A maker of small machine housings screws two covers to each housing by hand. Workers tire, and screws are left loose or missed. It needs an automatic screw driving station: the operator lays in one housing, starts the machine, and takes it out with all six screws tightened.

The metal housing is 240 mm long, 110 mm wide (78 mm over its middle 100 mm), weighs under 2 kg and is 22 to 30 mm high where it may be held. Its underside has two hollows 26 mm deep and 60 mm wide, from 60 to 98 mm either side of the middle. It has two 6 mm locating holes, 90 mm apart on its long centre line. Two screws enter from above in an open pocket, 104 mm left of the middle, 50 mm apart front to back, seating 18 mm above the underside. Four enter the ends, 19 mm above the underside. At each end one lies 40 mm behind the centre line and runs square; the other lies 45 mm in front and enters at 10 degrees from the front. All are M4 x 12, with the small 7 mm pan head of GB/T 823, supplied loose.

The station stands in a dry assembly hall. Its maker builds special machines and has saws, lathes, machining centres, printers, welding and sheet metal work. Foundries, moulders, grinders, hardeners, coaters and automation dealers are nearby.

| Target | Limit |
|---|---|
| Stations a year | 20 |
| Machine time per housing | 10 s at most |
| Final torque per screw | up to 2 N m |
| Height of the housing's seat | 850 to 1,050 mm |
| Free height over the housing when loading | 90 mm at least |
| Width x depth x height, without mains lead | 2,000 x 1,550 x 2,200 mm |
| Mass | 450 kg at most |
| Supply | 220 V single phase, 2 kW; air at 5 to 6 bar |
| Running between screw refills | 1 hour at full rate |
| Air failure | no raised unit may fall |
| Operator's hands | distance from moving tools to ISO 13855 |

The designer's answer:

**1. Six screws at once**

A 12 mm screw of 0.7 pitch needs 17 turns, or 0.7 s at 1,500 rpm. One travelling spindle would need about 1.7 s per screw to advance, drive and withdraw, plus about 1 s to move and turn between three directions. Six screws then take about 16 s, over the 10 s limit. I give each screw its own spindle: two on a vertical head, four on horizontal side units.

Each spindle has a 400 W, 60 mm servo, driving 1:1. It gives 1.27 N m continuously and 3.8 N m at peak, against 2 N m. A 40 mm servo gives about 0.3 N m and would need a reducer. At 2 N m the round 4 mm blade of the bit sees 16T/πd³ = 159 MPa; its cross-shaped tip sees more.

**2. Bringing a loose screw to a bit that never leaves its line**

Picking screws from a tray would take the horizontal bits off their axes. Instead, air blows each screw down a hose into a nose ahead of the bit. The bore is 8 mm: a 7 mm head passes, and a screw 14.6 mm long overall cannot tumble. The common 8 mm head does not fit, so the station is tied to this screw.

The hose branch joins the nose at 30 degrees. Two sprung jaws catch the head in a 60 degree cone with a 4.3 mm mouth, and the head pushes them open as the bit advances. Nose blocks are case-hardened 16MnCr5, jaws O1 tool steel.

**3. Upper screws 50 apart, motors 60 wide**

The motors cannot stand over their screws. I set them 70 apart and join each to its bit through two universal joints and a telescopic shaft. The sideways offset is 24 mm over a height of 135 mm, so the shaft leans 10 degrees. Motor and bit axes are parallel and the shaft's two yokes are in line, so the joints' speed errors cancel.

A spring in each shaft lets the bit float 4 mm, almost six turns, so one bit stays in its screw when the other lags. A 6000 bearing under each coupling keeps bit thrust off the motor.

**4. One cylinder lowers the noses, then drives**

A second cylinder for the noses would need its own valve and sequence. Here the nose carriage hangs from the head on two rods, with springs between them. The 32 x 200 cylinder lowers both by 110 mm until the carriage meets its buffers. The head then travels 90 mm more. The bits start 80 mm behind the jaw tips and finish 10 mm past them.

- Lifting force: π/4 × (32² − 12²) × 0.45 MPa = 311 N. The moving mass is estimated at 13 kg, or 128 N.
- Thrust on standing screws: 362 N from the cylinder, plus 78 N of head weight, less 172 N of springs, is about 270 N. At 6 bar it is about 340 N.
- The 340 N act 228 mm in front of the column: 78 N m. Shared by two 30 mm shafts, it gives about 15 MPa.

The shafts stand one behind the other, tied by base and top plate, to resist this forward moment. Long ball bushings guide head and carriage. A pilot-operated check valve on the lower port holds the head when air fails.

**5. Side units: thrust the motor can bear**

Each unit has two motions. A 20 mm bore cylinder brings the nose up; a 16 mm one on the same slide feeds motor and bit. The feed cylinder gives 90 N, but the motor shaft may take only 74 N. A separate thrust bearing would add length and another fit to align. A spring is needed anyway to follow the screw, so it also sets the limit: 36 N as fitted, 68 N after 23 mm more. The slide cylinder gives 119 N, so neither feed nor bit pushes the nose back. Each slide has its own valve: with one for both slides on a side, neither nose could move alone.

The spring limit depends on setting. The bit starts 81 mm behind the jaw tip and the feed stroke is 100 mm. The slide's stroke nut must stop the nose about 9 mm short of the housing, after 37 to 51 mm of the 60 mm stroke, depending on the unit. If the nose touched it, a standing screw would close the spring by more than 23 mm.

Pedestals shift about 3 mm sideways in open slots, and hangers nearly 5 mm up or down, to line each bit up with its hole.

**6. Holding the housing between opposing bits**

Two 6 mm pins locate it on a 10 mm steel nest plate, whose two 25 mm high wedges stand in its hollows. If both screws at one end lag, 2 × 68 = 136 N pushes it sideways; shear in each pin is about 2.4 MPa. Two swing clamps pull down with 170 N each at its narrow middle, where each pad laps 7 mm over the edge. They swing clear in 10 mm of lift and grip over another 10 mm, covering work 21 to 31 mm high. Fixed overhead clamps would block loading. The nest's uprights stand almost under the upper screws.

**7. Three feeders, two outlets each**

Six feeders mean six hoppers to fill; one would serve six noses in turn. Three share the work, with the same mechanism in each case.

A grooved board swings up through the screws and lifts some by their heads. A gate lets only hanging screws onto the vibrating rail. A shuttle takes one at a time, 20 mm to either outlet. The board weighs about 0.3 kg and needs under 0.25 N m; the actuator's 3.7 N m leaves the rest for parting the screws. Rail, shuttle and escapement are hardened alloy steels.

**8. Table, cabinet and hands**

The top is 1,200 x 1,370 x 10 mm steel, 129 kg. Twice the thickness would bring the estimated 360 kg to 489 kg. It overhangs the cabinet by 270 mm and carries the front side units there. The frame is 50 x 50 x 2.5 tube. A partition separates the mains gear from tank and valves.

Two start buttons, about 460 mm apart, must both be held through a working stroke. I leave the front open for loading, which has a consequence given in the check.

**Making, at 20 a year**

- Frame: sawn S235 tube, MIG welded, powder coated. Threads and fits are masked.
- Panels, cases, hoppers: laser-cut and bent DC01 or 304, mostly 1.5 mm. That holds only three M3 threads, so clinch nuts carry the screws.
- Pedestals, slides, head plates, fixture blocks: milled 6061, anodised. Flat plates bolted together need no casting pattern.
- Noses and feeder tracks: milled, then hardened.
- Spindles, barrels, rods: turned, with ground or reamed running fits.
- Springs: coiled. The side springs are shot peened, as they reach about 990 MPa on every screw; their fatigue life is still to be worked out.
- Bought: servos, drives, cylinders, rails, bushings, joints, valves, controls.

**Assembly and service**

1. Weld and coat the frame; fit feet, side panels, mounting plate, tank and valves.
2. Fit the feeders, then the fixture, which is the datum.
3. Stack the column: shafts, collars, buffers, nose carriage, springs, head, top plate, cylinder. Add noses and motors.
4. Build the side units, rear pair first. Line up each bit, tighten, then drill and ream the dowel holes through the mating piece.
5. Fit screen, mast and rear panel. Lay cables and hoses; side motor leads hang in free loops.
6. To change an upper bit, pull out its nose holder and reach the set screw through the hole in the barrel. Wiring is reached through the rear door.

**Check against the brief**

- 20 a year: no piece needs dedicated tooling; the shop hours are not worked out yet.
- 10 s: strokes and driving add to about 3 s. Screw feeding to be tested.
- 2 N m: to be tested. The motor's 3.8 N m peak covers it; the bit's tip and its grip in the recess are unproven.
- Loose or missed screws: ring sensors see each screw leave its feeder and the drives can report torque, but the control program that must stop the station on a fault is still to be written.
- Seat height: met, 948 mm in 850 to 1,050.
- Free height: met, 107 mm over a 30 mm housing, against 90.
- Size: about 1,798 x 1,400 x 2,000 mm of 2,000 x 1,550 x 2,200, without the guard, which must fit in what is left.
- Mass: estimated 360 kg of 450, which leaves 90 kg for the guard; to be weighed.
- Supply: six spindles at 200 W, about 75 % efficient, plus the 24 V supply make about 1.9 kW. All six at 2 N m and full speed would take more than 2 kW, so the drives must be set to slow them to 600 rpm for the final turn: 126 W each, or about 1.3 kW in all. To be measured. Cylinders are sized at 5 bar.
- One hour per fill: a hopper holds an estimated 0.85 l, about 1,350 screws at 630 mm³ each, against 720 needed. To be tested.
- Air failure: the check valve holds the head, and the side units move level. Whether friction holds up the raised clamp arms and the feeders' lift boards is to be tested; if not, they need check valves too.
- ISO 13855: **missed**. Both start buttons are under 200 mm from the nearest nose. Before release the station needs a guard round the moving tools, within the size, mass and time limits, with a front door that is locked shut from before each stroke until the tools stand still. The start buttons, emergency stop and screen must move outside it.

Weak spots: the side motors have only 6 N of thrust in hand, less than a spring's usual 10 % tolerance, so each spring must be measured at 29 mm long and rejected above 74 N. The upper bits can share 340 N, and a lagging one may take most of it: what one screw and bit can bear must be worked out, and the head's downward air pressure lowered to suit by a regulator of its own. The model still lacks that regulator, the guard, its locked front door and the moved controls.

design.py (build123d, millimetres) builds the pieces and their assembly, and ends with product, the parts list, where each made piece names the folder of its shop programs. Part 1 of 6:

FILE: design.py
"""Six-spindle screw driving station: a twin vertical head, four side units, a fixture and three blow feeders on a welded cabinet."""

import functools
import itertools
import math
from collections import defaultdict
from contextlib import contextmanager
from types import SimpleNamespace as Size

from build123d import *


UP, DOWN, RIGHT, LEFT, BACK, FRONT = (0, 0, 1), (0, 0, -1), (1, 0, 0), (-1, 0, 0), (0, 1, 0), (0, -1, 0)
ORIGIN = (0, 0, 0)
CUT = Mode.SUBTRACT

# Metric screws and nuts
PITCH = {3: 0.5, 4: 0.7, 5: 0.8, 6: 1, 8: 1.25, 10: 1.5, 12: 1.75, 16: 2}
CLEARANCE = {3: 3.4, 4: 4.5, 5: 5.5, 6: 6.6, 8: 9, 10: 11}
COUNTERBORE = {3: 6.5, 4: 8, 5: 10, 6: 11, 8: 15, 10: 18}
CAP_HEAD = {3: (5.5, 2.5), 4: (7, 3), 5: (8.5, 4), 6: (10, 5), 8: (13, 6), 10: (16, 8)}  # ISO 4762: head, key
NUT = {4: (7, 3.2), 5: (8, 4.7), 6: (10, 5.2), 8: (13, 6.8), 12: (18, 10.8)}  # ISO 4032: flats, height
WASHER = {6: (12, 6.4, 1.6), 12: (24, 13, 2.5)}  # ISO 7089: outside, bore, thickness
CLINCH = {3: (4.2, 6.3, 1.5), 4: (5.4, 7.9, 2)}  # self-clinching nuts: shank, body, height
CLINCH_STUD = Size(d=5, length=12, lug=1)
RIVET_NUT = Size(thread=6, d=9, length=11.5, plain=3.5, bulge=11.5)  # as set
SCREW = Size(d=4, length=12, head=7, head_high=2.6)  # the machine is tooled for one screw, M4 x 12 with the small pan head of GB/T 823
SHEET = 1.5
BEND_RADIUS = 1.5
LEAD_IN = 0.5
EDGE_BREAK = Size(plate=0.5, sheet=0.3)  # on cut edges that a hand meets
FUNNEL = 60  # the included angle of every cone that leads a screw
PRESS = 0.02  # interference of pins and bearing rings, and the play of a dowel in its other piece
DOWEL = 6

# Cabinet
TUBE = Size(side=50, wall=2.5, corner=4)
CABINET = Size(width=1200, depth=1100, clearance=106, overhang=270)
TABLE = Size(top=730, thick=10)
FOOT = Size(pad=84, thread=16, plate=16)
LEG_X = (CABINET.width - TUBE.side) / 2
LEG_Y = (TUBE.side / 2, CABINET.depth - TUBE.side / 2)
LEG_Z = (CABINET.clearance + FOOT.plate, TABLE.top - TABLE.thick - TUBE.side)
OPENING = Size(x=CABINET.width - 2 * TUBE.side, y=CABINET.depth - 2 * TUBE.side, z=(LEG_Z[0] + TUBE.side, LEG_Z[1]))
FLOOR = Size(thick=2, depth=(OPENING.y - TUBE.side) / 2, top=OPENING.z[0] - 3)
PARTITION = Size(y=CABINET.depth / 2 - 15, thick=2, gap=2, ways=(-400, -240, -80, 80, 240, 400), way_z=625, earth=(525, 230))
SIDE_PANEL = Size(gap=2, shim=3, flange=34, screw_inset=22, screw_y=(-400, 0, 400), pull=(430, -30), pull_size=(28, 100), earth_y=250)
BULKHEADS = Size(air=(-131, 12), drain=(-45, 175))  # in the right panel: back and down from its middle
GLAND_HOLE = 20.5  # for M20
REAR_PANEL = Size(lap=35, screw_x=(-420, 0, 420), fan=(-460, 100), inlet=(460, -80), vent_pitch=12, mains=(480, -200), switch=(480, 150), earth=(420, -200))
CABINET_DOOR = Size(opening=(700, 450), width=712, high=470, hinge_z=(-190, 0, 190), lock=688, pull=18, earth=(110, -50), swing=181)
GROMMET = Size(hole=56, bore=50, rim=64)
CABLE_ENTRY = Size(hole=6.4, rings=((0, 1), (10.5, 6), (20, 12)))  # radius and number of its holes
TABLE_WAYS = Size(left_wires=(-450, 180), left_air=(-450, 265), right_wires=(450, 180), right_air=(450, 265), mast=(-250, 385), middle=(70, 380))
TANK = Size(d=220, length=530, at=(-284, 400), axis=150, foot_x=152, foot_y=68, ports=(-129, -38, 51, 147), seam=210)
MANIFOLD = Size(at=(209, 428), length=276, width=60, high=26, valves=10, pitch=23, screw_x=131, valve_y=(-22, 44), centring=44)
MOUNTING_PLATE = Size(width=1000, z=(195, 580), thick=2, stand=15, screw_x=480, screw_z=(215, 560))
DRIVE = Size(x=(-400, -340, -280, -220, -160, -100), z=470, width=42, high=160, deep=140, screw_z=74)
DIN = Size(length=500, x=195, z=(480, 300), screw_x=240)  # EN 60715 rail 35 x 7.5
FILTER = Size(at=(-330, 280), screw_x=48)
EARTH_STUD = (410, 230)
FAN = Size(side=120, screw=52.5, deep=25)
REGULATOR = Size(at=(-310, 12), screw_x=20)  # outside the right panel
DUMP_VALVE = Size(at=(-20, 510), width=90, high=60, deep=50, screw_y=38)  # on the front of the partition

# Cables and tubes: diameter and look
MOTOR_LEAD, SIGNAL_LEAD, CONTROL_LEAD, MAINS_LEAD, EARTH_LEAD = (6, "black rubber"), (3, "grey plastic"), (6, "grey plastic"), (10, "black rubber"), (4, "#9ab020 plastic")
PLUG_CONTACT = 8  # from the middle of an in-line plug to the end of each lead
CORE = (1.5, "grey plastic")  # one of a twin lead
BUTTON_WIRE, COMMON_WIRE = (0.9, "white plastic"), (0.9, "blue plastic")  # AWG 28
WIRE, AIR_TUBE, THIN_TUBE, MAIN_TUBE, FEED_HOSE = (5, "black plastic"), (6, "black plastic"), (4, "#e06a30 plastic"), (10, "black plastic"), (11, "clear")

# Bought drives and guides
SERVO = Size(lead=(8, 37), side=60, body=66, cap=24, flange=7, pilot=50, bolt=35 / math.sqrt(2), shaft=14, shaft_length=30)  # 60 frame: four M5 on a 70 circle
COUPLING = Size(d=34, length=45, grip=15, small=10)
RAIL = Size(width=15, high=10, pitch=40, end=15, stack=16, block_width=32, hole_y=12.5)  # MGN15
SHORT_BLOCK = Size(length=42, hole_x=10)  # MGN15C
LONG_BLOCK = Size(length=59, hole_x=12.5)  # MGN15H
BUSHING = Size(d=45, length=123, flange=58, thick=10, bolt=30 / math.sqrt(2))  # LMK30LUU: four M6 on a 60 circle
BEARING = Size(bore=10, d=26, wide=8, ring=15.1)  # 6000
CARDAN = Size(d=16, half=20, bore=8, grip=10, pin=3)
BIT = Size(long=150, short=100, flats=6.35, shank=25, blade=4, socket=6.4, seat=15, screw_z=10)  # ISO 1173 hexagon

# Nose: x runs back from the tip of the jaws, the branch leans toward +z
NOSE = Size(x=(22, 58), half=12, low=8, junction=27, angle=30, face=30, seat=10, bore=8, slot=10.2, slot_floor=6, pivot=(28, 9), pin=2.5, spring_x=43)
JAW = Size(thick=10, mouth=4.3, pocket=8.1, pocket_x=10, head=21.9, tail=48, swing=10)  # the head passes at 8 degrees
JAW_SPRING = Size(d=4, wire=0.4, coils=5, free=9, y=(5, 11.5))
FEED_TUBE = Size(d=10, wall=1, length=40)
UNION = Size(d=14, tube=10, stop=2, hose=12)
GUIDE = Size(thread=8, reach=11, flats=13, bore=4.3, head=32)
GUIDE_BUSH = Size(bore=4.05, d=7, length=12)

# Side unit: x runs outward from the middle of the pedestal, z up from the table
SIDE_UNITS = {"left rear": (-490, 0, 180), "right rear": (490, 0, 0), "left front": (-490, -150, 190), "right front": (490, -150, -10)}  # x, y, heading
SPINDLE_Z = 237
PEDESTAL = Size(length=200, width=104, thick=16, bolt=(62, 43), slot=16)
POST = Size(x=90, thick=20, width=70, high=95, foot_y=22, web_z=(15, 45), hanger_y=14, hanger_z=(57, 77))
WEB = Size(thick=15, high=65)
HANGER = Size(x=109, thick=18, z=(55, 118), slot=36, top_y=27)
BED = Size(x=(-147, 135), width=70, z=(118, 130), rail=(-142, 128), end_y=23)
SLIDE = Size(x=(-168, 131), width=60, z=(146, 158), blocks=(-55, 95), rail=(-140, 50), stroke=60)
SLIDE_BRACKET = Size(thick=12, width=60, top=170)
SLIDE_CYLINDER = Size(z=152, side=34, length=130, bore=20, rod=8, bolt=12, cap=9, piston=12, nut=50, tip=22)
NOSE_ARM = Size(x=(-262, -100), thick=6, width=30, notch=(-145, 34), screw_x=(-158, -110), screw_y=23.5)
NOSE_POST = Size(thick=12, above=9, screw_y=8)
CARRIAGE = Size(x=(-67, 31), width=50, z=(174, 184), step=-37, lug=19, top=197, screw_y=17)
MOTOR_PLATE = Size(thick=12, width=62)
FEED_BRACKET = Size(thick=10, width=30, ear=10, top=205, screw_y=23)
FEED_CYLINDER = Size(z=190, d=21, length=160, bore=16, rod=6, nose=16, nose_length=16, cap=22, piston=16, stroke=100, rod_end=93)
PUSH_ROD = Size(x=(9, FEED_CYLINDER.rod_end), d=6, thread=12)
ROD_COUPLER = Size(d=13, length=20)
PUSH_SPRING = Size(d=12, wire=1.3, coils=17, free=78, give=23)  # 36 N as fitted, 68 N when the cylinder ends its stroke on a screw that has not entered: the motor's shaft may take 74
HOLDER = Size(d=14, length=19, thrust=7)

# Vertical head: x and y from the cylinder's axis, z from the floor
COLUMN = Size(at=(-80, 188), shaft=30, shaft_y=70, seat=5, top=1700)
SHAFT_END = Size(chamfer=1, relief=12, thread=26)  # the relief lets the screw stretch
COLUMN_BASE = Size(width=210, length=230, thick=20, bolt=(80, 80))
TOP_PLATE = Size(width=70, length=235, thick=20)
HEAD_CYLINDER = Size(side=47, cap=30, barrel=220, bore=32, rod=12, piston=20, bolt=16.5, pilot=28, rod_out=47, thread=22)
ROD_EXTENSION = Size(end=1495, flats=14, thread=10, pitch=1.25, stud=22, grip=12, nut=5)
HEAD = Size(z=(1435, 1450), width=190, y=(-120, 120), fork=170, front=-298, notch=80, notch_end=-145, up=110, down=90)
NOSE_CARRIAGE = Size(z=(1085, 1097), width=200, y=(-175, 150), shoulder=-135, rear_width=150, notch=(-135, 26))  # the screen box's door swings past its rear
NOSE_PLATE = Size(z=(1070, 1085), width=150, y=(-308, -125), screw=(60, (-162, -138)), slot_x=(-50, 14, 46), slot_y=-235, slot_length=90, hose_y=(-158, -298), hose_slot=(36, 20), trim=4, dowel_x=44)
SPRING_ROD = Size(x=46, d=12, length=480, threads=(26, 112))
ROD_BUSH = Size(bore=12.08, d=14)
ROD_BUFFER = Size(d=24, high=6)
HEAD_SPRING = Size(d=20, wire=2, coils=56, free=420)  # 48 N as fitted, 92 N and 610 MPa with the head right down
BUFFER = Size(d=44, high=24)
COLLAR = Size(d=44, high=22)
MOTOR_STAND = Size(x=(-68, 72), y=(-298, -158), thick=12, wall=(-44, -30), face=1535, reach=34, screw_x=58, screw_y=50, wall_y=(-50, 0, 50))
VERTICAL_SPINDLES = {"front": ((2, -263), (-20, -253), -1), "rear": ((2, -193), (-20, -203), 1)}  # motor, bit, the way the branch points in y
SPINDLE = Size(d=13.95, length=132, chrome=0.01)  # d is taken over the chrome
BARREL = Size(flange=26, flange_thick=4, thread=22, thread_length=11, d=20, top=1178, bore=14.5, key_hole=4)
NOSE_HOLDER = Size(collar=3, d=12, play=0.03, top=14, floor=5)
BUSH = Size(bore=14, d=16, length=25, gap=6)  # ISO 3547: in its 16 H7 seat the bore is 13.99 to 14.06
TELESCOPE = Size(d=16, bore=10, rod=9.96, floor=33, rod_end=58, pin_z=70, mouth=82, pin=4, travel=4)
FLOAT_SPRING = Size(d=9, wire=1.2, coils=12, free=38.5)
STUB = Size(collar=13, thick=3)
CARDAN_Z = (HEAD.z[1] - STUB.thick - CARDAN.half, 1292)
JAW_TIP_Z = 975

# Fixture: x and y from its middle, z from the table
FIXTURE = Size(at=(4, -40), length=260, depth=84, thick=16, bolt=(118, 26))
UPRIGHT = Size(x=87.5, thick=25, top=208, screw_y=26, top_y=34)
STRAP = Size(length=204, high=42, thick=10, screw_x=(-75, -25, 25, 75))
SHELF = Size(z=(138, 150), lug=50)
FIXTURE_WEB = Size(thick=12, screw_x=45)
NEST = Size(length=290, depth=130, thick=10, notch=46, sensor=(20, -22), pin_x=45)
WEDGE = Size(x=(-92, 66), length=30, high=25, toe=2, depth=56, screw=(21, 20))
CLAMP = Size(at=(-26, -51), side=40, high=68, bore=25, rod=12, bolt=14, arm_z=265, reach=36, stroke=20, straight=10, swing=90)
CLAMP_CAM = Size(floor=14, piston=8, neck=8, head=3, ball=4, groove=4.3, helix=4.4, over=2.5, ball_z=50, switch=(12, 24))
CLAMP_ARM = Size(width=18, thick=12, end=10, flats=10, key=3)
CLAMP_PAD = Size(d=38, high=26)

# Screen box: x from its middle, y from its front, z from its underside
SCREEN_BOX = Size(at=(305, 130, 1080), width=236, depth=200, high=240, knee=80, lean=80, button=(69, 38), tower=(-78, 158), rim=22, data=(-92, 178))
SCREEN_POST = Size(d=40, wall=2, y=100)
POST_COLLAR = Size(d=66, high=26, floor=4, bore=30, bolt=26.5 / math.sqrt(2))
DOUBLER = Size(side=140, thick=6)
DOOR = Size(width=204, high=216, hinge_z=70, lock=180, open=92, swing=186)
LOCK = Size(thread=16, proud=9, deep=17, plug=9, square=6.3, cam=28, cam_thick=2)
TOUCH_PANEL = Size(width=200, high=146, cut=(192, 138), deep=30)
TOWER = Size(d=52, flange=70, bolt=27, body=(80, 142), lens=41, ring=6)
BUTTON = Size(hole=22.3, thread=22, bezel=30)
BUTTON_BOX = Size(at=(202, -196), width=120, depth=96, split=33, high=64, button_x=(-18, 20), screw=(46, 0))
MAST = Size(at=(-217, 300), side=20, wall=2, high=990, foot=(-70, 16), foot_width=70, foot_thick=10, screw=(-40, 22), ties=(355, 740, 975))
WRAP = Size(d=26, bore=24, z=(110, 770))
TIE = Size(width=4.8, band=1.2, tail=45, motor_z=-32, slide_x=78)
HINGE = Size(length=30, leaf=15, axis=4.5, screw=(9, 10))

# Feeder cases: x from the middle, y from the front, z from the table
LARGE_CASE = Size(name="Large feeder", at=(-254, 610, 0), width=260, depth=460, high=374, front=261, seam=233, slope=135, works=70, window_z=82, panel_z=168, lid=(170, 200), lid_y=300, hood_open=178, mouth=(120, (248, 332)))
SMALL_CASE = Size(name="Small feeder", at=(257, 610, 0), width=200, depth=375, high=314, front=218, seam=200, slope=130, works=70, window_z=82, panel_z=158, lid=(150, 150), lid_y=265, hood_open=172, mouth=(120, (248, 322)))
STEEL_CASE = Size(name="Steel feeder", at=(325, 420, -90), width=170, depth=292, high=235, front=235, seam=235, slope=0, works=22, window_z=68, panel_z=203, lid=(220, 110), lid_y=172, mouth=(90, (200, 274)))
CASE = Size(foot=10, window=(90, 62), controller=(48, 42), button_inset=22, button_z=(145, 167), ledge=10, flange=20, flange_inset=40, screw_inset=60, pane=(150, 90), pane_at=(190, 150), cord=(58, 40), small_hole=12.2, bumper=(12, 7.5), bumper_inset=8)
SMALL_SCREEN = Size(width=102, high=82, cut=(92, 72), deep=18)
HANDLE = Size(span=84, high=32, d=7, inset=22)
HOOD = Size(knob_y=-55, screw_z=7)

# Feeder works: x from the rail, y from the front of the base, z from its top
WORKS = Size(width=160, length=266, thick=8, mount_x=74, mount_y=(6, 240))
TRACK = Size(z=136, groove=SCREW.d + 0.4, head_width=SCREW.head + 1, head_room=SCREW.head_high + 0.6)  # the screws hang by their heads at z
ESCAPEMENT = Size(x=(-32, 47), y=(1, 37), z=(106, TRACK.z), line=19, load=26, floor=127, channel=20.2, end=39, gate=11, outlet=20, tip_groove=5, funnel=15, seat=10, cover=9, screw_x=(-27, 30), screw_y=14)
SHUTTLE = Size(x=(-28, 15), width=20, high=8.8, notch=SCREW.d + 0.6, funnel=11, rod_z=3.5)
ESCAPEMENT_STAND = Size(width=36, thick=12, high=118, screw_x=9, screw_z=112)
SCREW_RAIL = Size(y=(29.5, 136.5), z=(110, TRACK.z), width=10, groove=(TRACK.groove, SCREW.length + 1), nose=(40, 62), undercut=(9, 7), screw_y=(72, 110), screw_z=116.5, sensor=(86.5, 130))  # the sensor faces the shank of the tenth screw in the queue
HEIGHT_PLATE = Size(y=(39, 117), notch=(53, 121))
VIBRATOR = Size(x=(-48, -8), y=(50, 150), screw_y=(56, 144))
LIFT = Size(pivot=(145, 134), radius=115, thick=11, top=8, groove=(TRACK.groove, 17), neck=10, swing=(-50, 38), play=0.5, shaft=8)
LIFT_HUB = Size(half=18, thick=12, screw_y=12)
LIFT_GATE = Size(radius=48, tunnel=(TRACK.head_width, SCREW.d - 0.4), lean=20, foot=8)
ACTUATOR = Size(d=50, length=40, shaft=22, pilot=16, bolt_circle=43, ports=(12, 28))
ACTUATOR_STAND = Size(x=(19, 29), width=52, high=164, screw_y=16)
HOPPER = Size(y=(174, 266), half=67, top=212, edge=13, slope=35, foot=16, screw_x=45, spine_y=208, spine_screws=(218, 256), gap=2)
BOARD = Size(at=(50, 70), width=56, length=96, thick=1.6, stand=8, hole=(24, 44), room=30, cover=3)
PLUG_PITCH = 2  # JST PH
BOARD_PLUGS = {"supply": (11, -43), "buttons": (-3, -43), "controller": (-13, -43), "screen": (12, 43), "valves": (-23, -14),
               "passed 1": (-23, 2), "passed 0": (-23, 12), "loaded": (-23, 22), "full": (-23, 32)}
VALVE_BLOCK = Size(at=(-63, 105), screw_y=36, valves=(-21, -7, 7, 21), high=34)
SCREW_SENSOR = Size(d=5, pitch=0.5, length=25)
RING_SENSOR = Size(side=24, thick=10)

STRONG_STEEL, CASE_STEEL = "structural steel S355", "case-hardening steel 16MnCr5"
ALUMINIUM, MILD_STEEL, SHEET_STEEL, STAINLESS, ALLOY_STEEL = "aluminium 6061-T6", "mild steel S235", "steel DC01", "stainless steel 304", "alloy steel 42CrMo4"
WHITE, BRIGHT, NICKEL, BLACKENED = "#ecece8 paint", "anodised aluminium", "nickel steel", "blackened steel"


# ---------------------------------------------------------------- features

PIECES = {}  # what the parts list says of each piece
MODELS = {}  # the function that models each piece
_open = []  # the hole chart, threads and nuts of the piece being modelled


def listed(name, **entry):
    """Enters a piece in the parts list. Its function keeps the hole chart for the shop."""
    def enter(model):
        @functools.cache
        @functools.wraps(model)
        def make():
            _open.append(Size(holes=make.holes, threads=make.threads, nuts=make.nuts))
            part = model()
            _open.pop()
            PIECES[name] = {**entry, "threads": make.threads} if make.threads else entry
            return part
        make.title, make.entry, make.holes, make.threads, make.nuts = name, entry, [], [], []
        MODELS[name] = make
        return make
    return enter


def made(name, material, finish, **more):
    return listed(name, folder=name.lower().replace(" ", "_"), material=material, finish=finish, **more)


def bought(name, sold_as, material, finish, grams):
    return listed(name, bought=sold_as, material=material, finish=finish, grams=grams)


def both(size, middle=0):
    return (middle - size, middle + size)


def wide(size, middle=0):
    return both(size / 2, middle)


def mid(pair):
    return (pair[0] + pair[1]) / 2


def span(pair):
    return pair[1] - pair[0]


def grid(*values):
    return list(itertools.product(*(v if isinstance(v, (tuple, list)) else (v,) for v in values)))


def aim(at, z=UP, x=None):
    """The place at a point whose z axis points along z."""
    if x is None:
        x = BACK if abs(Vector(z).normalized().X) > 0.7 else RIGHT
        x = Vector(x) - Vector(z).normalized() * Vector(x).dot(Vector(z).normalized())
    return Location(Plane(at, x, z))


def pad(x, y, z, corner=0, mode=Mode.ADD, on=Location()):
    """A rectangle, with round corners if asked, extruded along z."""
    with BuildSketch(Plane(on).offset(z[0])) as outline:
        with Locations((mid(x), mid(y))):
            RectangleRounded(span(x), span(y), corner) if corner else Rectangle(span(x), span(y))
    extrude(outline.sketch, span(z), mode=mode)


def profile(plane, points, between, mode=Mode.ADD):
    """An outline of (u, v) or (u, v, corner radius) in the plane "xy", "xz" or "yz", extruded between two values of the third axis."""
    base, way = {"xy": (Plane.XY, UP), "xz": (Plane.XZ, BACK), "yz": (Plane.YZ, RIGHT)}[plane]
    with BuildSketch(Plane(Vector(way) * between[0], base.x_dir, base.z_dir)) as outline:
        Polygon(*[p[:2] for p in points], align=None)
        for u, v, radius in (p for p in points if len(p) == 3):
            fillet(outline.vertices().sort_by_distance((u, v, 0))[0], radius)
    extrude(outline.sketch, span(between), dir=way, mode=mode)


def mirrored(points):
    """A half outline and its image across the first axis."""
    return [*points, *((p[0], -p[1], *p[2:]) for p in reversed(points))]


def swapped(points):
    return [(p[1], p[0], *p[2:]) for p in points]


def folded(plane, line, between, thick=SHEET):
    """Bent sheet: the metal lies to the left of the line."""
    points = [Vector(p) for p in line]
    ways = [(b - a).normalized() for a, b in zip(points, points[1:])]
    near, far = [], []
    for point, before, after in zip(points, [ways[0], *ways], [*ways, ways[-1]]):
        other = point + Vector(UP).cross(before + after) * (thick / (1 + before.dot(after)))
        turn = before.cross(after).Z
        near.append((point.X, point.Y, BEND_RADIUS + thick * (turn > 0))[:3 if abs(turn) > 1e-6 else 2])
        far.append((other.X, other.Y, BEND_RADIUS + thick * (turn < 0))[:3 if abs(turn) > 1e-6 else 2])
    profile(plane, near + far[::-1], between)


def turned(points, on=Location(), mode=Mode.ADD):
    """A section of (diameter, z) or (diameter, z, corner radius), revolved about z."""
    with BuildSketch(Plane(on * Location(Plane.XZ))) as section:
        Polygon(*[(p[0] / 2, p[1]) for p in points], align=None)
        for d, z, radius in (p for p in points if len(p) == 3):
            fillet(section.vertices().sort_by_distance((d / 2, z, 0))[0], radius)
    revolve(section.sketch, Axis(on.position, Plane(on).z_dir), mode=mode)


def boss(points, along, d, length, mode=Mode.ADD):
    with Locations(*[aim(p, along) for p in points]):
        Cylinder(d / 2, length, align=(Align.CENTER, Align.CENTER, Align.MIN), mode=mode)


def ring(d, bore, z):
    turned([(bore, z[0]), (d, z[0]), (d, z[1]), (bore, z[1])])


def hexagon(flats, z, mode=Mode.ADD, on=Location()):
    with BuildSketch(Plane(on).offset(z[0])) as outline:
        RegularPolygon(flats / 2, 6, major_radius=False)
    extrude(outline.sketch, span(z), mode=mode)


def slots(points, along, lengthwise, length, width, depth):
    with BuildSketch(*[Plane(p, lengthwise, along) for p in points]) as outline:
        SlotOverall(length, width)
    extrude(outline.sketch, depth, dir=along, mode=CUT)


def grooved(ends, middle, width, z):
    """Straight grooves with round ends, from one point to each of the others."""
    for end in map(Vector, ends):
        way = end - Vector(middle)
        slots([end - way / 2 + Vector(0, 0, z[0])], UP, way, way.length + width, width, span(z))


def thread(at, along, d, length, male=True, pitch=None):
    _open[-1].threads.append({"male": male, "d": d, "pitch": pitch or PITCH[d], "from": list(at), "to": list(Vector(at) + Vector(along) * length)})


def charted(points, along, **hole):
    _open[-1].holes.extend(dict(at=tuple(p), along=tuple(along), **hole) for p in points)


def drilled(points, along, d, depth, blind=False, reamed=False):
    boss(points, along, d, depth, CUT)
    charted(points, along, d=d, depth=depth, blind=blind, reamed=reamed)


def clinched(points, along, size, thick=SHEET):
    """Holes for screws that enter along that way, with self-clinching nuts on the far face."""
    drilled(points, along, CLINCH[size][0], thick)
    _open[-1].nuts.append((f"Clinch nut M{size}", "press", [Vector(p) + Vector(along) * thick for p in points], along))


def rivet_nutted(points, along):
    drilled(points, along, RIVET_NUT.d, TUBE.wall)
    _open[-1].nuts.append(("Rivet nut", "crimp", points, -Vector(along)))


def dowelled(points, along, depth, tight=False, blind=False):
    """The loose hole comes with its piece. The tight one is drilled and reamed through it at assembly, once the two are lined up and screwed fast."""
    d = DOWEL - PRESS if tight else DOWEL + PRESS
    boss(points, along, d, depth, CUT)
    charted(points, along, d=d, depth=depth, blind=blind, reamed=True, at_assembly=tight)


def airway(d, *points):
    for a, b in zip(points, points[1:]):
        way = Vector(b) - Vector(a)
        boss([a], way, d, way.length, CUT)
        d -= 0.2


def pointed(at, along, d, depth, angle, reamed=False):
    """A drilled hole whose cone leads into a smaller one."""
    turned([(0, 0), (d, 0), (d, depth), (0, depth + d / 2 / math.tan(math.radians(angle / 2)))], aim(at, along), CUT)
    charted([at], along, d=d, depth=depth, blind=True, reamed=reamed, angle=angle)


def funnelled(points, along, d):
    depth = d / 2 / math.tan(math.radians(FUNNEL / 2))
    for point in points:
        turned([(0, 0), (d, 0), (0, depth)], aim(point, along), CUT)
    charted(points, along, d=d, depth=depth, blind=True, cone=FUNNEL)


def tapped(points, along, size, depth, blind=True, pitch=None):
    """A blind hole is drilled three pitches deeper than its thread."""
    pitch = pitch or PITCH[size]
    core, deep = round(size - pitch + 0.01, 1), depth + 3 * pitch * blind
    boss(points, along, size, depth, CUT)
    if blind:
        boss(points, along, core, deep, CUT)
    charted(points, along, d=core, depth=deep, blind=blind, tap=size, tap_depth=depth, pitch=pitch)
    for point in points:
        thread(point, along, size, depth, male=False, pitch=pitch)


def countersunk(d):
    """Breaks the edge of the last hole."""
    hole = _open[-1].holes[-1]
    turned([(0, 0), (d, 0), (0, d / 2)], aim(hole["at"], hole["along"]), CUT)
    hole["countersink"] = d


def recessed(points, along, d, depth, fit=False):
    """A flat-bottomed round seat; one that fits is bored and has a lead-in."""
    boss(points, along, d, depth, CUT)
    if fit:
        with Locations(*[aim(p, along) for p in points]):
            Cone(d / 2 + LEAD_IN, d / 2, LEAD_IN, align=(Align.CENTER, Align.CENTER, Align.MIN), mode=CUT)
    charted(points, along, d=d, depth=depth, flat=True, fit=fit)


def sunk(size):
    return size + 0.5


def counterbored(points, along, size, depth):
    drilled(points, along, CLEARANCE[size], depth)
    recessed(points, along, COUNTERBORE[size], sunk(size))


def rims(part, thick=SHEET):
    """The cut edges round both faces of a flat or bent sheet."""
    across = lambda edge: math.isclose(edge.length, thick, abs_tol=1e-4)
    return [edge for face in part.faces() if any(map(across, face.edges())) for edge in face.edges() if not across(edge)]


def rail_holes(rail):
    return [rail[0] + RAIL.end + k * RAIL.pitch for k in range(int((span(rail) - 2 * RAIL.end) / RAIL.pitch) + 1)]


def square_tube(length, side=TUBE.side, wall=TUBE.wall, corner=TUBE.corner):
    with BuildPart() as tube:
        with BuildSketch():
            RectangleRounded(side, side, corner)
            RectangleRounded(side - 2 * wall, side - 2 * wall, corner - wall, mode=CUT)
        extrude(amount=length)
    return tube.part


def sleeve(d, bore, length):
    with BuildPart() as tube:
        ring(d, bore, (0, length))
    return tube.part


def coil(spring, length):
    return sleeve(spring.d, spring.d - 2 * spring.wire, length)


# ---------------------------------------------------------------- cabinet

def unit_place(name):
    x, y, heading = SIDE_UNITS[name]
    return Location((x, y, TABLE.top), (0, 0, heading))


def case_place(case):
    return Location((*case.at[:2], TABLE.top), (0, 0, case.at[2]))


def case_mounts(case, z):
    return grid(both(WORKS.mount_x), [y + case.works for y in WORKS.mount_y], z)


def on_table(place, points):
    return [(*tuple((place * Pos(p)).position)[:2], TABLE.thick) for p in points]


def corners(half, z):
    return grid(both(half[0]), both(half[1]), z)


def raised(points, z):
    return [(*point, z) for point in points]


def on_circle(radius, count, start=0):
    return [(radius * math.cos(a), radius * math.sin(a)) for a in (math.radians(start + 360 * k / count) for k in range(count))]


POST_AT = (SCREEN_BOX.at[0], SCREEN_BOX.at[1] + SCREEN_POST.y)
COLUMN_DOWELS = grid(both(COLUMN_BASE.bolt[0]), 0)
FIXTURE_DOWELS = grid(both(FIXTURE.bolt[0]), 0)
PEDESTAL_DOWELS = grid(0, both(PEDESTAL.bolt[1]))
NOSE_ARM_DOWELS = grid(mid(NOSE_ARM.screw_x), both(NOSE_ARM.screw_y))
NOSE_PLATE_DOWELS = grid(both(NOSE_PLATE.dowel_x), mid(NOSE_PLATE.screw[1]))
STAND_DOWELS = grid(both(MOTOR_STAND.screw_x), mid(MOTOR_STAND.y))
NEST_DOWELS = grid(both(UPRIGHT.x), 0)


@made("Leg", MILD_STEEL, WHITE)
def make_leg():
    return square_tube(span(LEG_Z))


@made("Cross rail", MILD_STEEL, WHITE)
def make_cross_rail():
    return square_tube(OPENING.x)


def panel_rail(length, screws):
    with BuildPart() as rail:
        add(square_tube(length))
        rivet_nutted(grid(0, TUBE.side / 2, [length / 2 + s for s in screws]), FRONT)
    return rail.part


@made("Panel rail", MILD_STEEL, WHITE)
def make_panel_rail():
    return panel_rail(OPENING.x, REAR_PANEL.screw_x)


@made("Lower side rail", MILD_STEEL, WHITE)
def make_lower_side_rail():
    return panel_rail(OPENING.y, SIDE_PANEL.screw_y)


def upper_side_rail(under):
    half = TUBE.side / 2
    with BuildPart() as rail:
        add(square_tube(CABINET.depth + CABINET.overhang))
        chamfer(rail.edges().group_by(Axis.Z)[-1], EDGE_BREAK.plate)
        profile("xz", [(-half, 0), (half, 0), (half, TUBE.side)], both(half), CUT)
        rivet_nutted(grid(0, under * half, [CABINET.overhang + CABINET.depth / 2 + s for s in SIDE_PANEL.screw_y]), (0, -under, 0))
    return rail.part


@made("Upper left rail", MILD_STEEL, WHITE)
def make_upper_left_rail():
    return upper_side_rail(1)


@made("Upper right rail", MILD_STEEL, WHITE)
def make_upper_right_rail():
    return upper_side_rail(-1)


@made("Front rail", MILD_STEEL, WHITE)
def make_front_rail():
    half = TUBE.side / 2
    with BuildPart() as rail:
        add(square_tube(CABINET.width))
        profile("xz", [(-half, 0), (half, 0), (half, TUBE.side)], both(half), CUT)
        profile("xz", [(-half, CABINET.width), (half, CABINET.width - TUBE.side), (half, CABINET.width)], both(half), CUT)
    return rail.part


@made("Foot plate", MILD_STEEL, WHITE)
def make_foot_plate():
    with BuildPart() as plate:
        pad(wide(TUBE.side), wide(TUBE.side), (0, FOOT.plate), TUBE.corner)
        tapped([(0, 0, FOOT.plate)], DOWN, FOOT.thread, FOOT.plate, blind=False)
    return plate.part


@made("Table top", MILD_STEEL, WHITE)
def make_table_top():
    patterns = [(8, unit_place(name), corners(PEDESTAL.bolt, 0)) for name in SIDE_UNITS]
    patterns += [(5, case_place(case), case_mounts(case, 0)) for case in (LARGE_CASE, SMALL_CASE, STEEL_CASE)]
    patterns += [(8, Pos(COLUMN.at), corners(COLUMN_BASE.bolt, 0)), (8, Pos(FIXTURE.at), corners(FIXTURE.bolt, 0)),
                 (5, Pos(POST_AT), corners((POST_COLLAR.bolt,) * 2, 0)), (6, Pos(MAST.at), grid(MAST.screw[0], both(MAST.screw[1]), 0)),
                 (4, Pos(BUTTON_BOX.at), grid(both(BUTTON_BOX.screw[0]), 0, 0))]
    with BuildPart() as top:
        pad(wide(CABINET.width), (-CABINET.overhang, CABINET.depth), (0, TABLE.thick), 3)
        chamfer(rims(top, TABLE.thick), EDGE_BREAK.plate)
        boss([(*way, 0) for way in vars(TABLE_WAYS).values()], UP, GROMMET.hole, TABLE.thick, CUT)
        boss([(*POST_AT, 0), (*BUTTON_BOX.at, 0)], UP, POST_COLLAR.bore, TABLE.thick, CUT)
        for size, place, points in patterns:
            tapped(on_table(place, points), DOWN, size, TABLE.thick, blind=False)
        for place, points in [(Pos(COLUMN.at), COLUMN_DOWELS), (Pos(FIXTURE.at), FIXTURE_DOWELS), *((unit_place(name), PEDESTAL_DOWELS) for name in SIDE_UNITS)]:
            dowelled(on_table(place, points), DOWN, TABLE.thick, tight=True)
    return top.part


FLOOR_Y = TUBE.side + FLOOR.depth / 2
TANK_BOLTS = grid(both(TANK.foot_x, TANK.at[0]), both(TANK.foot_y, TANK.at[1]))
MANIFOLD_BOLTS = grid(both(MANIFOLD.screw_x, MANIFOLD.at[0]), MANIFOLD.at[1])


@made("Front floor", SHEET_STEEL, WHITE)
def make_front_floor():
    with BuildPart() as floor:
        pad(wide(OPENING.x), wide(FLOOR.depth, FLOOR_Y), (0, FLOOR.thick))
        drilled(raised(TANK_BOLTS, FLOOR.thick), DOWN, CLEARANCE[8], FLOOR.thick)
        clinched(raised(MANIFOLD_BOLTS, FLOOR.thick), DOWN, 4, FLOOR.thick)
    return floor.part


@made("Rear floor", SHEET_STEEL, WHITE)
def make_rear_floor():
    with BuildPart() as floor:
        pad(wide(OPENING.x), wide(FLOOR.depth), (0, FLOOR.thick))
    return floor.part


PLATE_SCREWS = grid(both(MOUNTING_PLATE.screw_x), MOUNTING_PLATE.screw_z)
DUMP_VALVE_SCREWS = grid(DUMP_VALVE.at[0], both(DUMP_VALVE.screw_y, DUMP_VALVE.at[1]))
PANEL_X = LEG_X + SIDE_PANEL.screw_inset
PANEL_Z = (OPENING.z[0], OPENING.z[1] - SIDE_PANEL.shim)
REGULATOR_SCREWS = grid(0, both(REGULATOR.screw_x, REGULATOR.at[0]), REGULATOR.at[1])


@made("Partition", SHEET_STEEL, WHITE)
def make_partition():
    """Its ears reach between the flanges of the side panels, so that no finger passes to the mains gear (IP2X)."""
    p = PARTITION
    root, ear, (low, high) = PANEL_X - SIDE_PANEL.flange - p.gap, PANEL_X - SHEET - p.gap, both(span(PANEL_Z) / 2 - SHEET - p.gap, mid(PANEL_Z))
    with BuildPart() as wall:
        pad(both(root), OPENING.z, (0, p.thick))
        pad(both(ear), (low, high), (0, p.thick), 2)
        boss(grid(p.ways, p.way_z, 0), UP, GROMMET.hole, p.thick, CUT)
        drilled(raised(PLATE_SCREWS, 0), UP, CLEARANCE[5], p.thick)
        drilled([(*p.earth, 0)], UP, CLINCH_STUD.d, p.thick)
        clinched(raised(DUMP_VALVE_SCREWS, 0), UP, 4, p.thick)
    return wall.part


def side_panel():
    """x runs inward from its outer face."""
    half = span(PANEL_Z) / 2
    folded("xz", [(SIDE_PANEL.flange, half), (0, half), (0, -half), (SIDE_PANEL.flange, -half)], wide(OPENING.y - 2 * SIDE_PANEL.gap))
    pad((0, SHEET), wide(SIDE_PANEL.pull_size[0], SIDE_PANEL.pull[0]), wide(SIDE_PANEL.pull_size[1], SIDE_PANEL.pull[1]), mode=CUT)
    drilled([(0, SIDE_PANEL.earth_y, 0)], RIGHT, CLINCH_STUD.d, SHEET)
    for z, way in ((half, DOWN), (-half, UP)):
        drilled(grid(SIDE_PANEL.screw_inset, SIDE_PANEL.screw_y, z), way, CLEARANCE[6], SHEET)


@made("Side panel", SHEET_STEEL, WHITE)
def make_side_panel():
    with BuildPart() as panel:
        side_panel()
    return panel.part


@made("Air inlet panel", SHEET_STEEL, WHITE)
def make_air_inlet_panel():
    with BuildPart() as panel:
        side_panel()
        boss([(0, *at) for at in vars(BULKHEADS).values()], RIGHT, GLAND_HOLE, SHEET, CUT)
        drilled(REGULATOR_SCREWS, RIGHT, CLEARANCE[4], SHEET)
    return panel.part


REAR_SCREWS = grid(REAR_PANEL.screw_x, both((span(OPENING.z) + TUBE.side) / 2))
FAN_SCREWS = grid(both(FAN.screw, REAR_PANEL.fan[0]), both(FAN.screw, REAR_PANEL.fan[1]))
CABINET_DOOR_HINGES = [Pos(z, 0, 0) for z in CABINET_DOOR.hinge_z]
CABINET_DOOR_FRAME = Location((-CABINET_DOOR.width / 2 + 2, 0, SHEET), (0, 0, 90))


@made("Rear panel", SHEET_STEEL, WHITE)
def make_rear_panel():
    with BuildPart() as panel:
        pad(wide(OPENING.x + 2 * REAR_PANEL.lap), wide(span(OPENING.z) + 2 * REAR_PANEL.lap), (0, SHEET), 5)
        pad(wide(CABINET_DOOR.opening[0]), wide(CABINET_DOOR.opening[1]), (0, SHEET), 8, CUT)
        for x, y in (REAR_PANEL.fan, REAR_PANEL.inlet):
            slots(grid(x, [y + k * REAR_PANEL.vent_pitch for k in range(-3, 4)], 0), UP, RIGHT, 90, 6, SHEET)
        chamfer(rims(panel), EDGE_BREAK.sheet)
        boss([(*REAR_PANEL.mains, 0)], UP, GLAND_HOLE, SHEET, CUT)
        boss([(*REAR_PANEL.switch, 0)], UP, BUTTON.hole, SHEET, CUT)
        drilled([(*REAR_PANEL.earth, 0)], UP, CLEARANCE[4], SHEET)
        drilled(raised(REAR_SCREWS, 0), UP, CLEARANCE[6], SHEET)
        drilled(raised(FAN_SCREWS, 0), UP, CLEARANCE[4], SHEET)
        clinched(hinge_screws([CABINET_DOOR_FRAME * place for place in CABINET_DOOR_HINGES], 1), DOWN, 3)
    return panel.part


@made("Cabinet door", SHEET_STEEL, WHITE)
def make_cabinet_door():
    """Its free edge is folded out as a pull."""
    c = CABINET_DOOR
    with BuildPart() as door:
        folded("yz", [(-c.width - 2 * SHEET, c.pull), (-c.width - 2 * SHEET, 0), (-1, 0)], wide(c.high))
        chamfer(rims(door), EDGE_BREAK.sheet)
        clinched(hinge_screws(CABINET_DOOR_HINGES, -1), DOWN, 3)
        boss([(0, -c.lock, 0)], UP, LOCK.thread + 0.2, SHEET, CUT)
        drilled([(*c.earth, 0)], UP, CLINCH_STUD.d, SHEET)
    return door.part


DRIVE_SCREWS = grid(DRIVE.x, both(DRIVE.screw_z, DRIVE.z))
DIN_SCREWS = grid(both(DIN.screw_x, DIN.x), DIN.z)
FILTER_SCREWS = grid(both(FILTER.screw_x, FILTER.at[0]), FILTER.at[1])


@made("Mounting plate", "galvanised steel DX51D", "zinc steel")
def make_mounting_plate():
    with BuildPart() as plate:
        pad(wide(MOUNTING_PLATE.width), MOUNTING_PLATE.z, (0, MOUNTING_PLATE.thick), 5)
        drilled(raised(PLATE_SCREWS, 0), UP, CLEARANCE[5], MOUNTING_PLATE.thick)
        clinched(raised(DRIVE_SCREWS + DIN_SCREWS + FILTER_SCREWS + [EARTH_STUD], MOUNTING_PLATE.thick), DOWN, 4, MOUNTING_PLATE.thick)
    return plate.part


# ---------------------------------------------------------------- nose

BRANCH = Vector(math.cos(math.radians(NOSE.angle)), 0, math.sin(math.radians(NOSE.angle)))


def on_branch(distance, aside=0):
    return Vector(NOSE.junction, 0, 0) + BRANCH * distance + Vector(-BRANCH.Z, 0, BRANCH.X) * aside


@made("Nose block", CASE_STEEL, NICKEL)
def make_nose_block():
    front, rear = NOSE.x
    peak = on_branch(NOSE.face, NOSE.low)
    slope = BRANCH.Z / BRANCH.X
    with BuildPart() as block:
        profile("xz", [(front, -NOSE.low), (rear, -NOSE.low), (rear, peak.Z - (rear - peak.X) / slope), (peak.X, peak.Z),
                       (peak.X - (peak.Z - NOSE.low) / slope, NOSE.low, 6), (front, NOSE.low)], both(NOSE.half))
        for side in (-1, 1):
            pad(NOSE.x, sorted((side * NOSE.slot_floor, side * NOSE.half)), wide(NOSE.slot), mode=CUT)
            recessed([(NOSE.spring_x, side * NOSE.slot_floor, 0)], (0, -side, 0), JAW_SPRING.d + 0.5, NOSE.slot_floor - JAW_SPRING.y[0])
        pointed((front, 0, 0), RIGHT, JAW.pocket, 12, 118)
        drilled([(rear, 0, 0)], LEFT, 6.8, span(NOSE.x))
        pointed((rear, 0, 0), LEFT, GUIDE.thread + 0.2, 2.2, 118)  # clears the run-out of the male thread
        tapped([(rear, 0, 0)], LEFT, GUIDE.thread, GUIDE.reach + 2)
        recessed([tuple(on_branch(NOSE.face))], tuple(-BRANCH), FEED_TUBE.d + 0.05, NOSE.seat)
        drilled([tuple(on_branch(NOSE.face))], tuple(-BRANCH), NOSE.bore, NOSE.face, blind=True)  # it runs out in the throat, and leaves no ledge
        drilled(grid(NOSE.pivot[0], both(NOSE.pivot[1]), -NOSE.low), UP, NOSE.pin, 2 * NOSE.low + 3)
    return block.part


@made("Nose jaw", "tool steel O1", NICKEL)
def make_nose_jaw():
    x, y = NOSE.pivot
    with BuildPart() as jaw:
        profile("xy", [(0, 0.05), (JAW.head, 0.05), (JAW.head, y - 1, 1.6), (x - 2.5, y - 1, 1.6), (x - 2.5, y - 2.7),
                       (x + 1.5, y - 2.7), (JAW.tail, y + 0.5), (JAW.tail, y + 4.5), (x - 4, y + 3), (0, 3.5)], wide(JAW.thick))
        drilled([(JAW.head, 0, 0)], LEFT, JAW.mouth, JAW.head)
        drilled([(JAW.head, 0, 0)], LEFT, JAW.pocket, JAW.head - JAW.pocket_x, blind=True)
        funnelled([(JAW.pocket_x, 0, 0)], LEFT, JAW.pocket)
        drilled([(x, y, JAW.thick / 2)], DOWN, NOSE.pin + 0.2, JAW.thick)
        recessed([(NOSE.spring_x, y - 2, 0)], BACK, JAW_SPRING.d + 0.5, JAW_SPRING.y[1] - y + 2)
    return jaw.part


@made("Jaw spring", "spring steel", "steel")
def make_jaw_spring():
    return coil(JAW_SPRING, span(JAW_SPRING.y))


@made("Feed tube", STAINLESS, "stainless steel")
def make_feed_tube():
    return sleeve(FEED_TUBE.d, FEED_TUBE.d - 2 * FEED_TUBE.wall, FEED_TUBE.length)


@made("Bit guide", ALLOY_STEEL, NICKEL)
def make_bit_guide():
    """A hollow bolt: it holds the nose and guides the bit."""
    tip = -NOSE_POST.thick - GUIDE.reach
    with BuildPart() as guide:
        turned([(0, tip), (GUIDE.thread - 1.6, tip), (GUIDE.thread, tip + 0.8), (GUIDE.thread, 0), (0, 0)])
        hexagon(GUIDE.flats, (0, GUIDE.head))
        drilled([(0, 0, GUIDE.head)], DOWN, GUIDE.bore, GUIDE.head - tip)
        pointed((0, 0, GUIDE.head), DOWN, GUIDE_BUSH.d, GUIDE_BUSH.length + 1, 118, reamed=True)
        thread((0, 0, tip), UP, GUIDE.thread, GUIDE.reach + 4)
    return guide.part


NOSE_TOP_Z = JAW_TIP_Z + NOSE.x[1]
SOCKET_Z = CARDAN_Z[1] - CARDAN.half - SPINDLE.length
BUSH_Z = (BARREL.top - 2 * BUSH.length - BUSH.gap, BARREL.top - BUSH.length)
HOLDER_SCREW_Z = mid((NOSE_HOLDER.collar, NOSE_HOLDER.top))


@made("Spindle barrel", "steel C45", NICKEL)
def make_spindle_barrel():
    """z = 0 is the top of the nose. With the head up, a key reaches the bit's set screw through the hole between the bushes."""
    b, h = BARREL, NOSE_HOLDER
    under, over, top = (z - NOSE_TOP_Z for z in (*NOSE_PLATE.z, b.top))
    end = over + b.thread_length - 3
    with BuildPart() as barrel:
        turned([(0, h.collar), (b.d - 2 * LEAD_IN, h.collar), (b.d, h.collar + LEAD_IN), (b.d, under - b.flange_thick), (b.flange, under - b.flange_thick),
                (b.flange, under), (b.thread, under), (b.thread, end - 1), (b.d, end), (b.d, top - LEAD_IN), (b.d - 2 * LEAD_IN, top), (0, top)])
        pointed((0, 0, top), DOWN, b.bore, top - h.top - 1, 118)
        pointed((0, 0, top), DOWN, BUSH.d, b.top - BUSH_Z[0] + 1, 118, reamed=True)
        drilled([(0, 0, h.collar)], UP, h.d, h.top, blind=True, reamed=True)
        tapped([(b.d / 2, 0, HOLDER_SCREW_Z)], LEFT, 4, (b.d - h.d) / 2 + 0.5, blind=False)
        drilled([(b.d / 2, 0, SOCKET_Z + BIT.screw_z - NOSE_TOP_Z)], LEFT, b.key_hole, (b.d - BUSH.d) / 2 + 0.5)
        thread((0, 0, end), DOWN, b.thread, b.thread_length, pitch=1)
    return barrel.part


@made("Nose holder", "steel C45", NICKEL)
def make_nose_holder():
    """It turns the nose's branch the right way, and pulls out of the barrel when the bit is changed."""
    h, tip, spigot = NOSE_HOLDER, -GUIDE.reach, NOSE_HOLDER.d - NOSE_HOLDER.play
    with BuildPart() as holder:
        turned([(0, tip), (GUIDE.thread - 1.6, tip), (GUIDE.thread, tip + 0.8), (GUIDE.thread, 0), (BARREL.d, 0), (BARREL.d, h.collar),
                (spigot, h.collar), (spigot, h.top - LEAD_IN), (spigot - 2 * LEAD_IN, h.top), (0, h.top)])
        pointed((0, 0, h.top), DOWN, NOSE.bore, h.top - h.floor, 118)
        drilled([(0, 0, tip)], UP, GUIDE.bore, h.floor - tip)
        thread((0, 0, tip), UP, GUIDE.thread, GUIDE.reach - 2)
    return holder.part


def bit_socket(d, length, shank, grip):
    """A body with a hexagon socket at z = 0 and a shank at its other end."""
    top = length + grip
    turned([(0, 0), (d - 1, 0), (d, 0.5), (d, length), (shank, length), (shank, top - LEAD_IN), (shank - 2 * LEAD_IN, top), (0, top)])
    drilled([ORIGIN], UP, BIT.socket, BIT.seat + 2, blind=True)
    hexagon(BIT.socket, (0, BIT.seat), CUT)
    tapped([(0, d / 2, BIT.screw_z)], FRONT, 4, (d - BIT.socket) / 2 + 0.3, blind=False)
    countersunk(5)


# ---------------------------------------------------------------- side unit

@made("Pedestal base", ALUMINIUM, BRIGHT)
def make_pedestal_base():
    with BuildPart() as base:
        pad(wide(PEDESTAL.length), wide(PEDESTAL.width), (0, PEDESTAL.thick), 2)
        slots(corners((PEDESTAL.bolt[0], PEDESTAL.width / 2), 0), UP, BACK, 2 * PEDESTAL.slot, CLEARANCE[8], PEDESTAL.thick)  # open, to line the bit up
        counterbored(corners((POST.x, POST.foot_y), 0), UP, 6, PEDESTAL.thick)
        dowelled(raised(PEDESTAL_DOWELS, 0), UP, PEDESTAL.thick)
    return base.part


@made("Pedestal post", ALUMINIUM, BRIGHT)
def make_pedestal_post():
    with BuildPart() as post:
        pad(wide(POST.thick), wide(POST.width), (0, POST.high))
        counterbored(grid(POST.thick / 2, 0, POST.web_z), LEFT, 6, POST.thick)
        tapped(grid(POST.thick / 2, both(POST.hanger_y), POST.hanger_z), LEFT, 6, POST.thick, blind=False)
        tapped(grid(0, both(POST.foot_y), 0), UP, 6, 14)
    return post.part


@made("Pedestal web", ALUMINIUM, BRIGHT)
def make_pedestal_web():
    end = POST.x - POST.thick / 2
    with BuildPart() as web:
        pad(both(end), wide(WEB.thick), (0, WEB.high))
        tapped(grid(end, 0, POST.web_z), LEFT, 6, 14)
        tapped(grid(-end, 0, POST.web_z), RIGHT, 6, 14)
    return web.part


@made("Hanger", ALUMINIUM, BRIGHT)
def make_hanger():
    with BuildPart() as hanger:
        pad(wide(HANGER.thick), wide(POST.width), (0, span(HANGER.z)))
        slots(grid(HANGER.thick / 2, both(POST.hanger_y), PEDESTAL.thick + mid(POST.hanger_z) - HANGER.z[0]), LEFT, UP, HANGER.slot, CLEARANCE[6], HANGER.thick)
        tapped(grid(0, both(HANGER.top_y), span(HANGER.z)), DOWN, 5, 12)
    return hanger.part


@made("Slide bed", ALUMINIUM, BRIGHT)
def make_slide_bed():
    thick = span(BED.z)
    with BuildPart() as bed:
        pad(BED.x, wide(BED.width), (0, thick))
        counterbored(corners((HANGER.x, HANGER.top_y), thick), DOWN, 5, thick)
        tapped(grid(rail_holes(BED.rail), 0, thick), DOWN, 3, thick, blind=False)
        tapped(grid(BED.x[1], both(BED.end_y), thick / 2), LEFT, 5, 11)
    return bed.part

SLIDE_BLOCK_SCREWS = grid([x for block in SLIDE.blocks for x in both(SHORT_BLOCK.hole_x, block)], both(RAIL.hole_y))
FEED_BRACKET_X = SLIDE.x[1] - FEED_BRACKET.thick / 2


@made("Slide plate", ALUMINIUM, BRIGHT)
def make_slide_plate():
    thick = span(SLIDE.z)
    with BuildPart() as plate:
        pad(SLIDE.x, wide(SLIDE.width), (0, thick))
        counterbored(raised(SLIDE_BLOCK_SCREWS, thick), DOWN, 3, thick)
        tapped(grid(rail_holes(SLIDE.rail), 0, thick), DOWN, 3, thick, blind=False)
        tapped(grid(NOSE_ARM.screw_x, both(NOSE_ARM.screw_y), thick), DOWN, 4, thick, blind=False)
        dowelled(raised(NOSE_ARM_DOWELS, thick), DOWN, thick, tight=True)
        tapped(grid(FEED_BRACKET_X, both(FEED_BRACKET.screw_y), thick), DOWN, 5, thick, blind=False)
        tapped([(SLIDE.x[1], 0, SLIDE_CYLINDER.z - SLIDE.z[0])], LEFT, 6, 12)
    return plate.part


@made("Slide cylinder bracket", ALUMINIUM, BRIGHT)
def make_slide_cylinder_bracket():
    """The origin lies on the cylinder's axis."""
    thick, z = SLIDE_BRACKET.thick, SLIDE_CYLINDER.z
    with BuildPart() as bracket:
        pad((0, thick), wide(SLIDE_BRACKET.width), (BED.z[0] - z, SLIDE_BRACKET.top - z))
        drilled([ORIGIN], RIGHT, SLIDE_CYLINDER.rod + 3, thick)
        counterbored(grid(0, both(SLIDE_CYLINDER.bolt), both(SLIDE_CYLINDER.bolt)), RIGHT, 4, thick)
        drilled(grid(0, both(BED.end_y), mid(BED.z) - z), RIGHT, CLEARANCE[5], thick)
    return bracket.part


NOSE_POST_X = NOSE_ARM.x[0] + NOSE_POST.thick / 2


@made("Nose arm", MILD_STEEL, NICKEL)
def make_nose_arm():
    tip, root = NOSE_ARM.x
    notch_x, notch = NOSE_ARM.notch
    with BuildPart() as arm:
        profile("xy", mirrored([(notch_x, notch / 2, 4), (root, notch / 2), (root, SLIDE.width / 2), (SLIDE.x[0], SLIDE.width / 2),
                                (tip + 30, NOSE_ARM.width / 2, 20), (tip, NOSE_ARM.width / 2)]), (0, NOSE_ARM.thick))
        drilled(grid(NOSE_ARM.screw_x, both(NOSE_ARM.screw_y), 0), UP, CLEARANCE[4], NOSE_ARM.thick)
        drilled(grid(NOSE_POST_X, both(NOSE_POST.screw_y), 0), UP, CLEARANCE[5], NOSE_ARM.thick)
        dowelled(raised(NOSE_ARM_DOWELS, 0), UP, NOSE_ARM.thick)
    return arm.part


@made("Nose post", MILD_STEEL, NICKEL)
def make_nose_post():
    axis = SPINDLE_Z - SLIDE.z[1] - NOSE_ARM.thick
    with BuildPart() as post:
        pad(wide(NOSE_POST.thick), wide(NOSE_ARM.width), (0, axis + NOSE_POST.above))
        drilled([(NOSE_POST.thick / 2, 0, axis)], LEFT, GUIDE.thread + 0.2, NOSE_POST.thick)
        tapped(grid(0, both(NOSE_POST.screw_y), 0), UP, 5, 12)
    return post.part


@made("Motor carriage", ALUMINIUM, BRIGHT)
def make_motor_carriage():
    thick, high, axis = span(CARRIAGE.z), CARRIAGE.top - CARRIAGE.z[0], FEED_CYLINDER.z - CARRIAGE.z[0]
    with BuildPart() as carriage:
        pad(CARRIAGE.x, wide(CARRIAGE.width), (0, high))
        pad((CARRIAGE.step, CARRIAGE.lug), wide(CARRIAGE.width), (thick, high), mode=CUT)
        counterbored(corners((LONG_BLOCK.hole_x, RAIL.hole_y), thick), DOWN, 3, thick)
        drilled(grid(CARRIAGE.x[0], both(CARRIAGE.screw_y), axis), RIGHT, CLEARANCE[5], CARRIAGE.step - CARRIAGE.x[0])
        drilled([(CARRIAGE.x[1], 0, axis)], LEFT, PUSH_ROD.d + 0.2, CARRIAGE.x[1] - CARRIAGE.lug)
    return carriage.part


@made("Side motor plate", ALUMINIUM, BRIGHT)
def make_side_motor_plate():
    """The origin lies on the motor's axis, in its flange face."""
    thick, half = MOTOR_PLATE.thick, MOTOR_PLATE.width / 2
    with BuildPart() as plate:
        pad((-thick, 0), both(half), (CARRIAGE.z[1] - SPINDLE_Z, half))
        recessed([ORIGIN], LEFT, SERVO.pilot, thick, fit=True)
        tapped(grid(0, both(SERVO.bolt), both(SERVO.bolt)), LEFT, 5, thick, blind=False)
        tapped(grid(0, both(CARRIAGE.screw_y), FEED_CYLINDER.z - SPINDLE_Z), LEFT, 5, thick, blind=False)
    return plate.part


@made("Feed cylinder bracket", ALUMINIUM, BRIGHT)
def make_feed_cylinder_bracket():
    b, high = FEED_BRACKET, FEED_BRACKET.top - SLIDE.z[1]
    with BuildPart() as bracket:
        profile("yz", swapped(mirrored([(0, SLIDE.width / 2), (b.ear, SLIDE.width / 2), (b.ear, b.width / 2, 3.2), (high, b.width / 2, 3)])), wide(b.thick))
        drilled([(b.thick / 2, 0, FEED_CYLINDER.z - SLIDE.z[1])], LEFT, FEED_CYLINDER.nose + 0.5, b.thick)  # ISO 6432 nose M16 x 1.5
        drilled(grid(0, both(b.screw_y), 0), UP, CLEARANCE[5], b.ear)
    return bracket.part


@made("Push rod", "steel C45", NICKEL)
def make_push_rod():
    r, length = PUSH_ROD, span(PUSH_ROD.x)
    with BuildPart() as rod:
        turned([(0, 0), (r.d - 1.4, 0), (r.d, 0.7), (r.d, length - 0.7), (r.d - 1.4, length), (0, length)])
        thread(ORIGIN, UP, r.d, r.thread)
        thread((0, 0, length), DOWN, r.d, r.thread)
    return rod.part


@made("Rod coupler", "steel C45", NICKEL)
def make_rod_coupler():
    """The push rod and the piston rod lock against each other in it."""
    c = ROD_COUPLER
    with BuildPart() as coupler:
        turned([(0, 0), (c.d - 1, 0), (c.d, 0.5), (c.d, c.length - 0.5), (c.d - 1, c.length), (0, c.length)])
        tapped([(0, 0, c.length)], DOWN, PUSH_ROD.d, c.length, blind=False)
    return coupler.part


PUSH_SPRING_X = (CARRIAGE.x[1], PUSH_ROD.x[1] - ROD_COUPLER.length / 2)


@made("Push spring", "spring steel", "steel")
def make_push_spring():
    """Shot peened: every screw takes it through its whole give."""
    return coil(PUSH_SPRING, span(PUSH_SPRING_X))


@made("Bit holder", ALLOY_STEEL, BLACKENED)
def make_bit_holder():
    with BuildPart() as holder:
        bit_socket(HOLDER.d, HOLDER.length, COUPLING.small, COUPLING.grip)
        boss([(0, 0, HOLDER.length)], UP, HOLDER.thrust, COUPLING.length - COUPLING.grip)  # takes the thrust past the discs to the motor's shaft
    return holder.part


# ---------------------------------------------------------------- vertical head

def bushing_screws(z):
    return grid(both(BUSHING.bolt), [y for shaft in both(COLUMN.shaft_y) for y in both(BUSHING.bolt, shaft)], z)


def shaft_seats(seat_z, screw_z):
    way = UP if screw_z > seat_z else DOWN
    recessed(grid(0, both(COLUMN.shaft_y), seat_z), way, COLUMN.shaft, COLUMN.seat, fit=True)
    counterbored(grid(0, both(COLUMN.shaft_y), screw_z), tuple(-Vector(way)), 10, abs(screw_z - seat_z))


def bushing_seats(thick):
    recessed(grid(0, both(COLUMN.shaft_y), thick), DOWN, BUSHING.d + 0.5, thick)
    tapped(bushing_screws(thick), DOWN, 6, thick, blind=False)


@made("Column base", MILD_STEEL, NICKEL)
def make_column_base():
    b = COLUMN_BASE
    with BuildPart() as base:
        pad(wide(b.width), wide(b.length), (0, b.thick), 3)
        shaft_seats(b.thick, 0)
        drilled(corners(b.bolt, b.thick), DOWN, CLEARANCE[8], b.thick)
        dowelled(raised(COLUMN_DOWELS, b.thick), DOWN, b.thick)
    return base.part


SHAFT_Z = (TABLE.top + COLUMN_BASE.thick - COLUMN.seat, COLUMN.top + COLUMN.seat)


@made("Guide shaft", "hardened shaft steel", "chrome")
def make_guide_shaft():
    """The two are faced square and to one length, and chamfered for the seals of the ball bushings."""
    d, length, e = COLUMN.shaft, span(SHAFT_Z), SHAFT_END
    with BuildPart() as shaft:
        turned([(0, 0), (d - 2 * e.chamfer, 0), (d, 1.5 * e.chamfer), (d, length - 1.5 * e.chamfer), (d - 2 * e.chamfer, length), (0, length)])
        for z, way in ((0, UP), (length, DOWN)):
            tapped([(0, 0, z)], way, 10, e.relief + e.thread)
            pointed((0, 0, z), way, 10.5, e.relief, 118)
    return shaft.part


HEAD_CYLINDER_Z = COLUMN.top + TOP_PLATE.thick
HEAD_ROD_END = HEAD_CYLINDER_Z - HEAD_CYLINDER.rod_out - HEAD.up


@made("Rod extension", "steel C45", NICKEL)
def make_rod_extension():
    e = ROD_EXTENSION
    top = HEAD_ROD_END + e.grip - e.end
    with BuildPart() as rod:
        turned([(0, 0), (e.thread - 1.6, 0), (e.thread, 0.8), (e.thread, e.stud), (0, e.stud)])
        hexagon(e.flats, (e.stud, top))
        tapped([(0, 0, top)], DOWN, e.thread, e.grip + 3, pitch=e.pitch)
        thread(ORIGIN, UP, e.thread, e.stud - 3, pitch=e.pitch)
    return rod.part


@made("Spring rod", "steel C45", BLACKENED)
def make_spring_rod():
    """Ground bar, smooth where its spring and its bush run."""
    r = SPRING_ROD
    with BuildPart() as rod:
        turned([(0, 0), (r.d - 2.4, 0), (r.d, 1.2), (r.d, r.length - 1.2), (r.d - 2.4, r.length), (0, r.length)])
        thread(ORIGIN, UP, r.d, r.threads[0])
        thread((0, 0, r.length), DOWN, r.d, r.threads[1])
    return rod.part
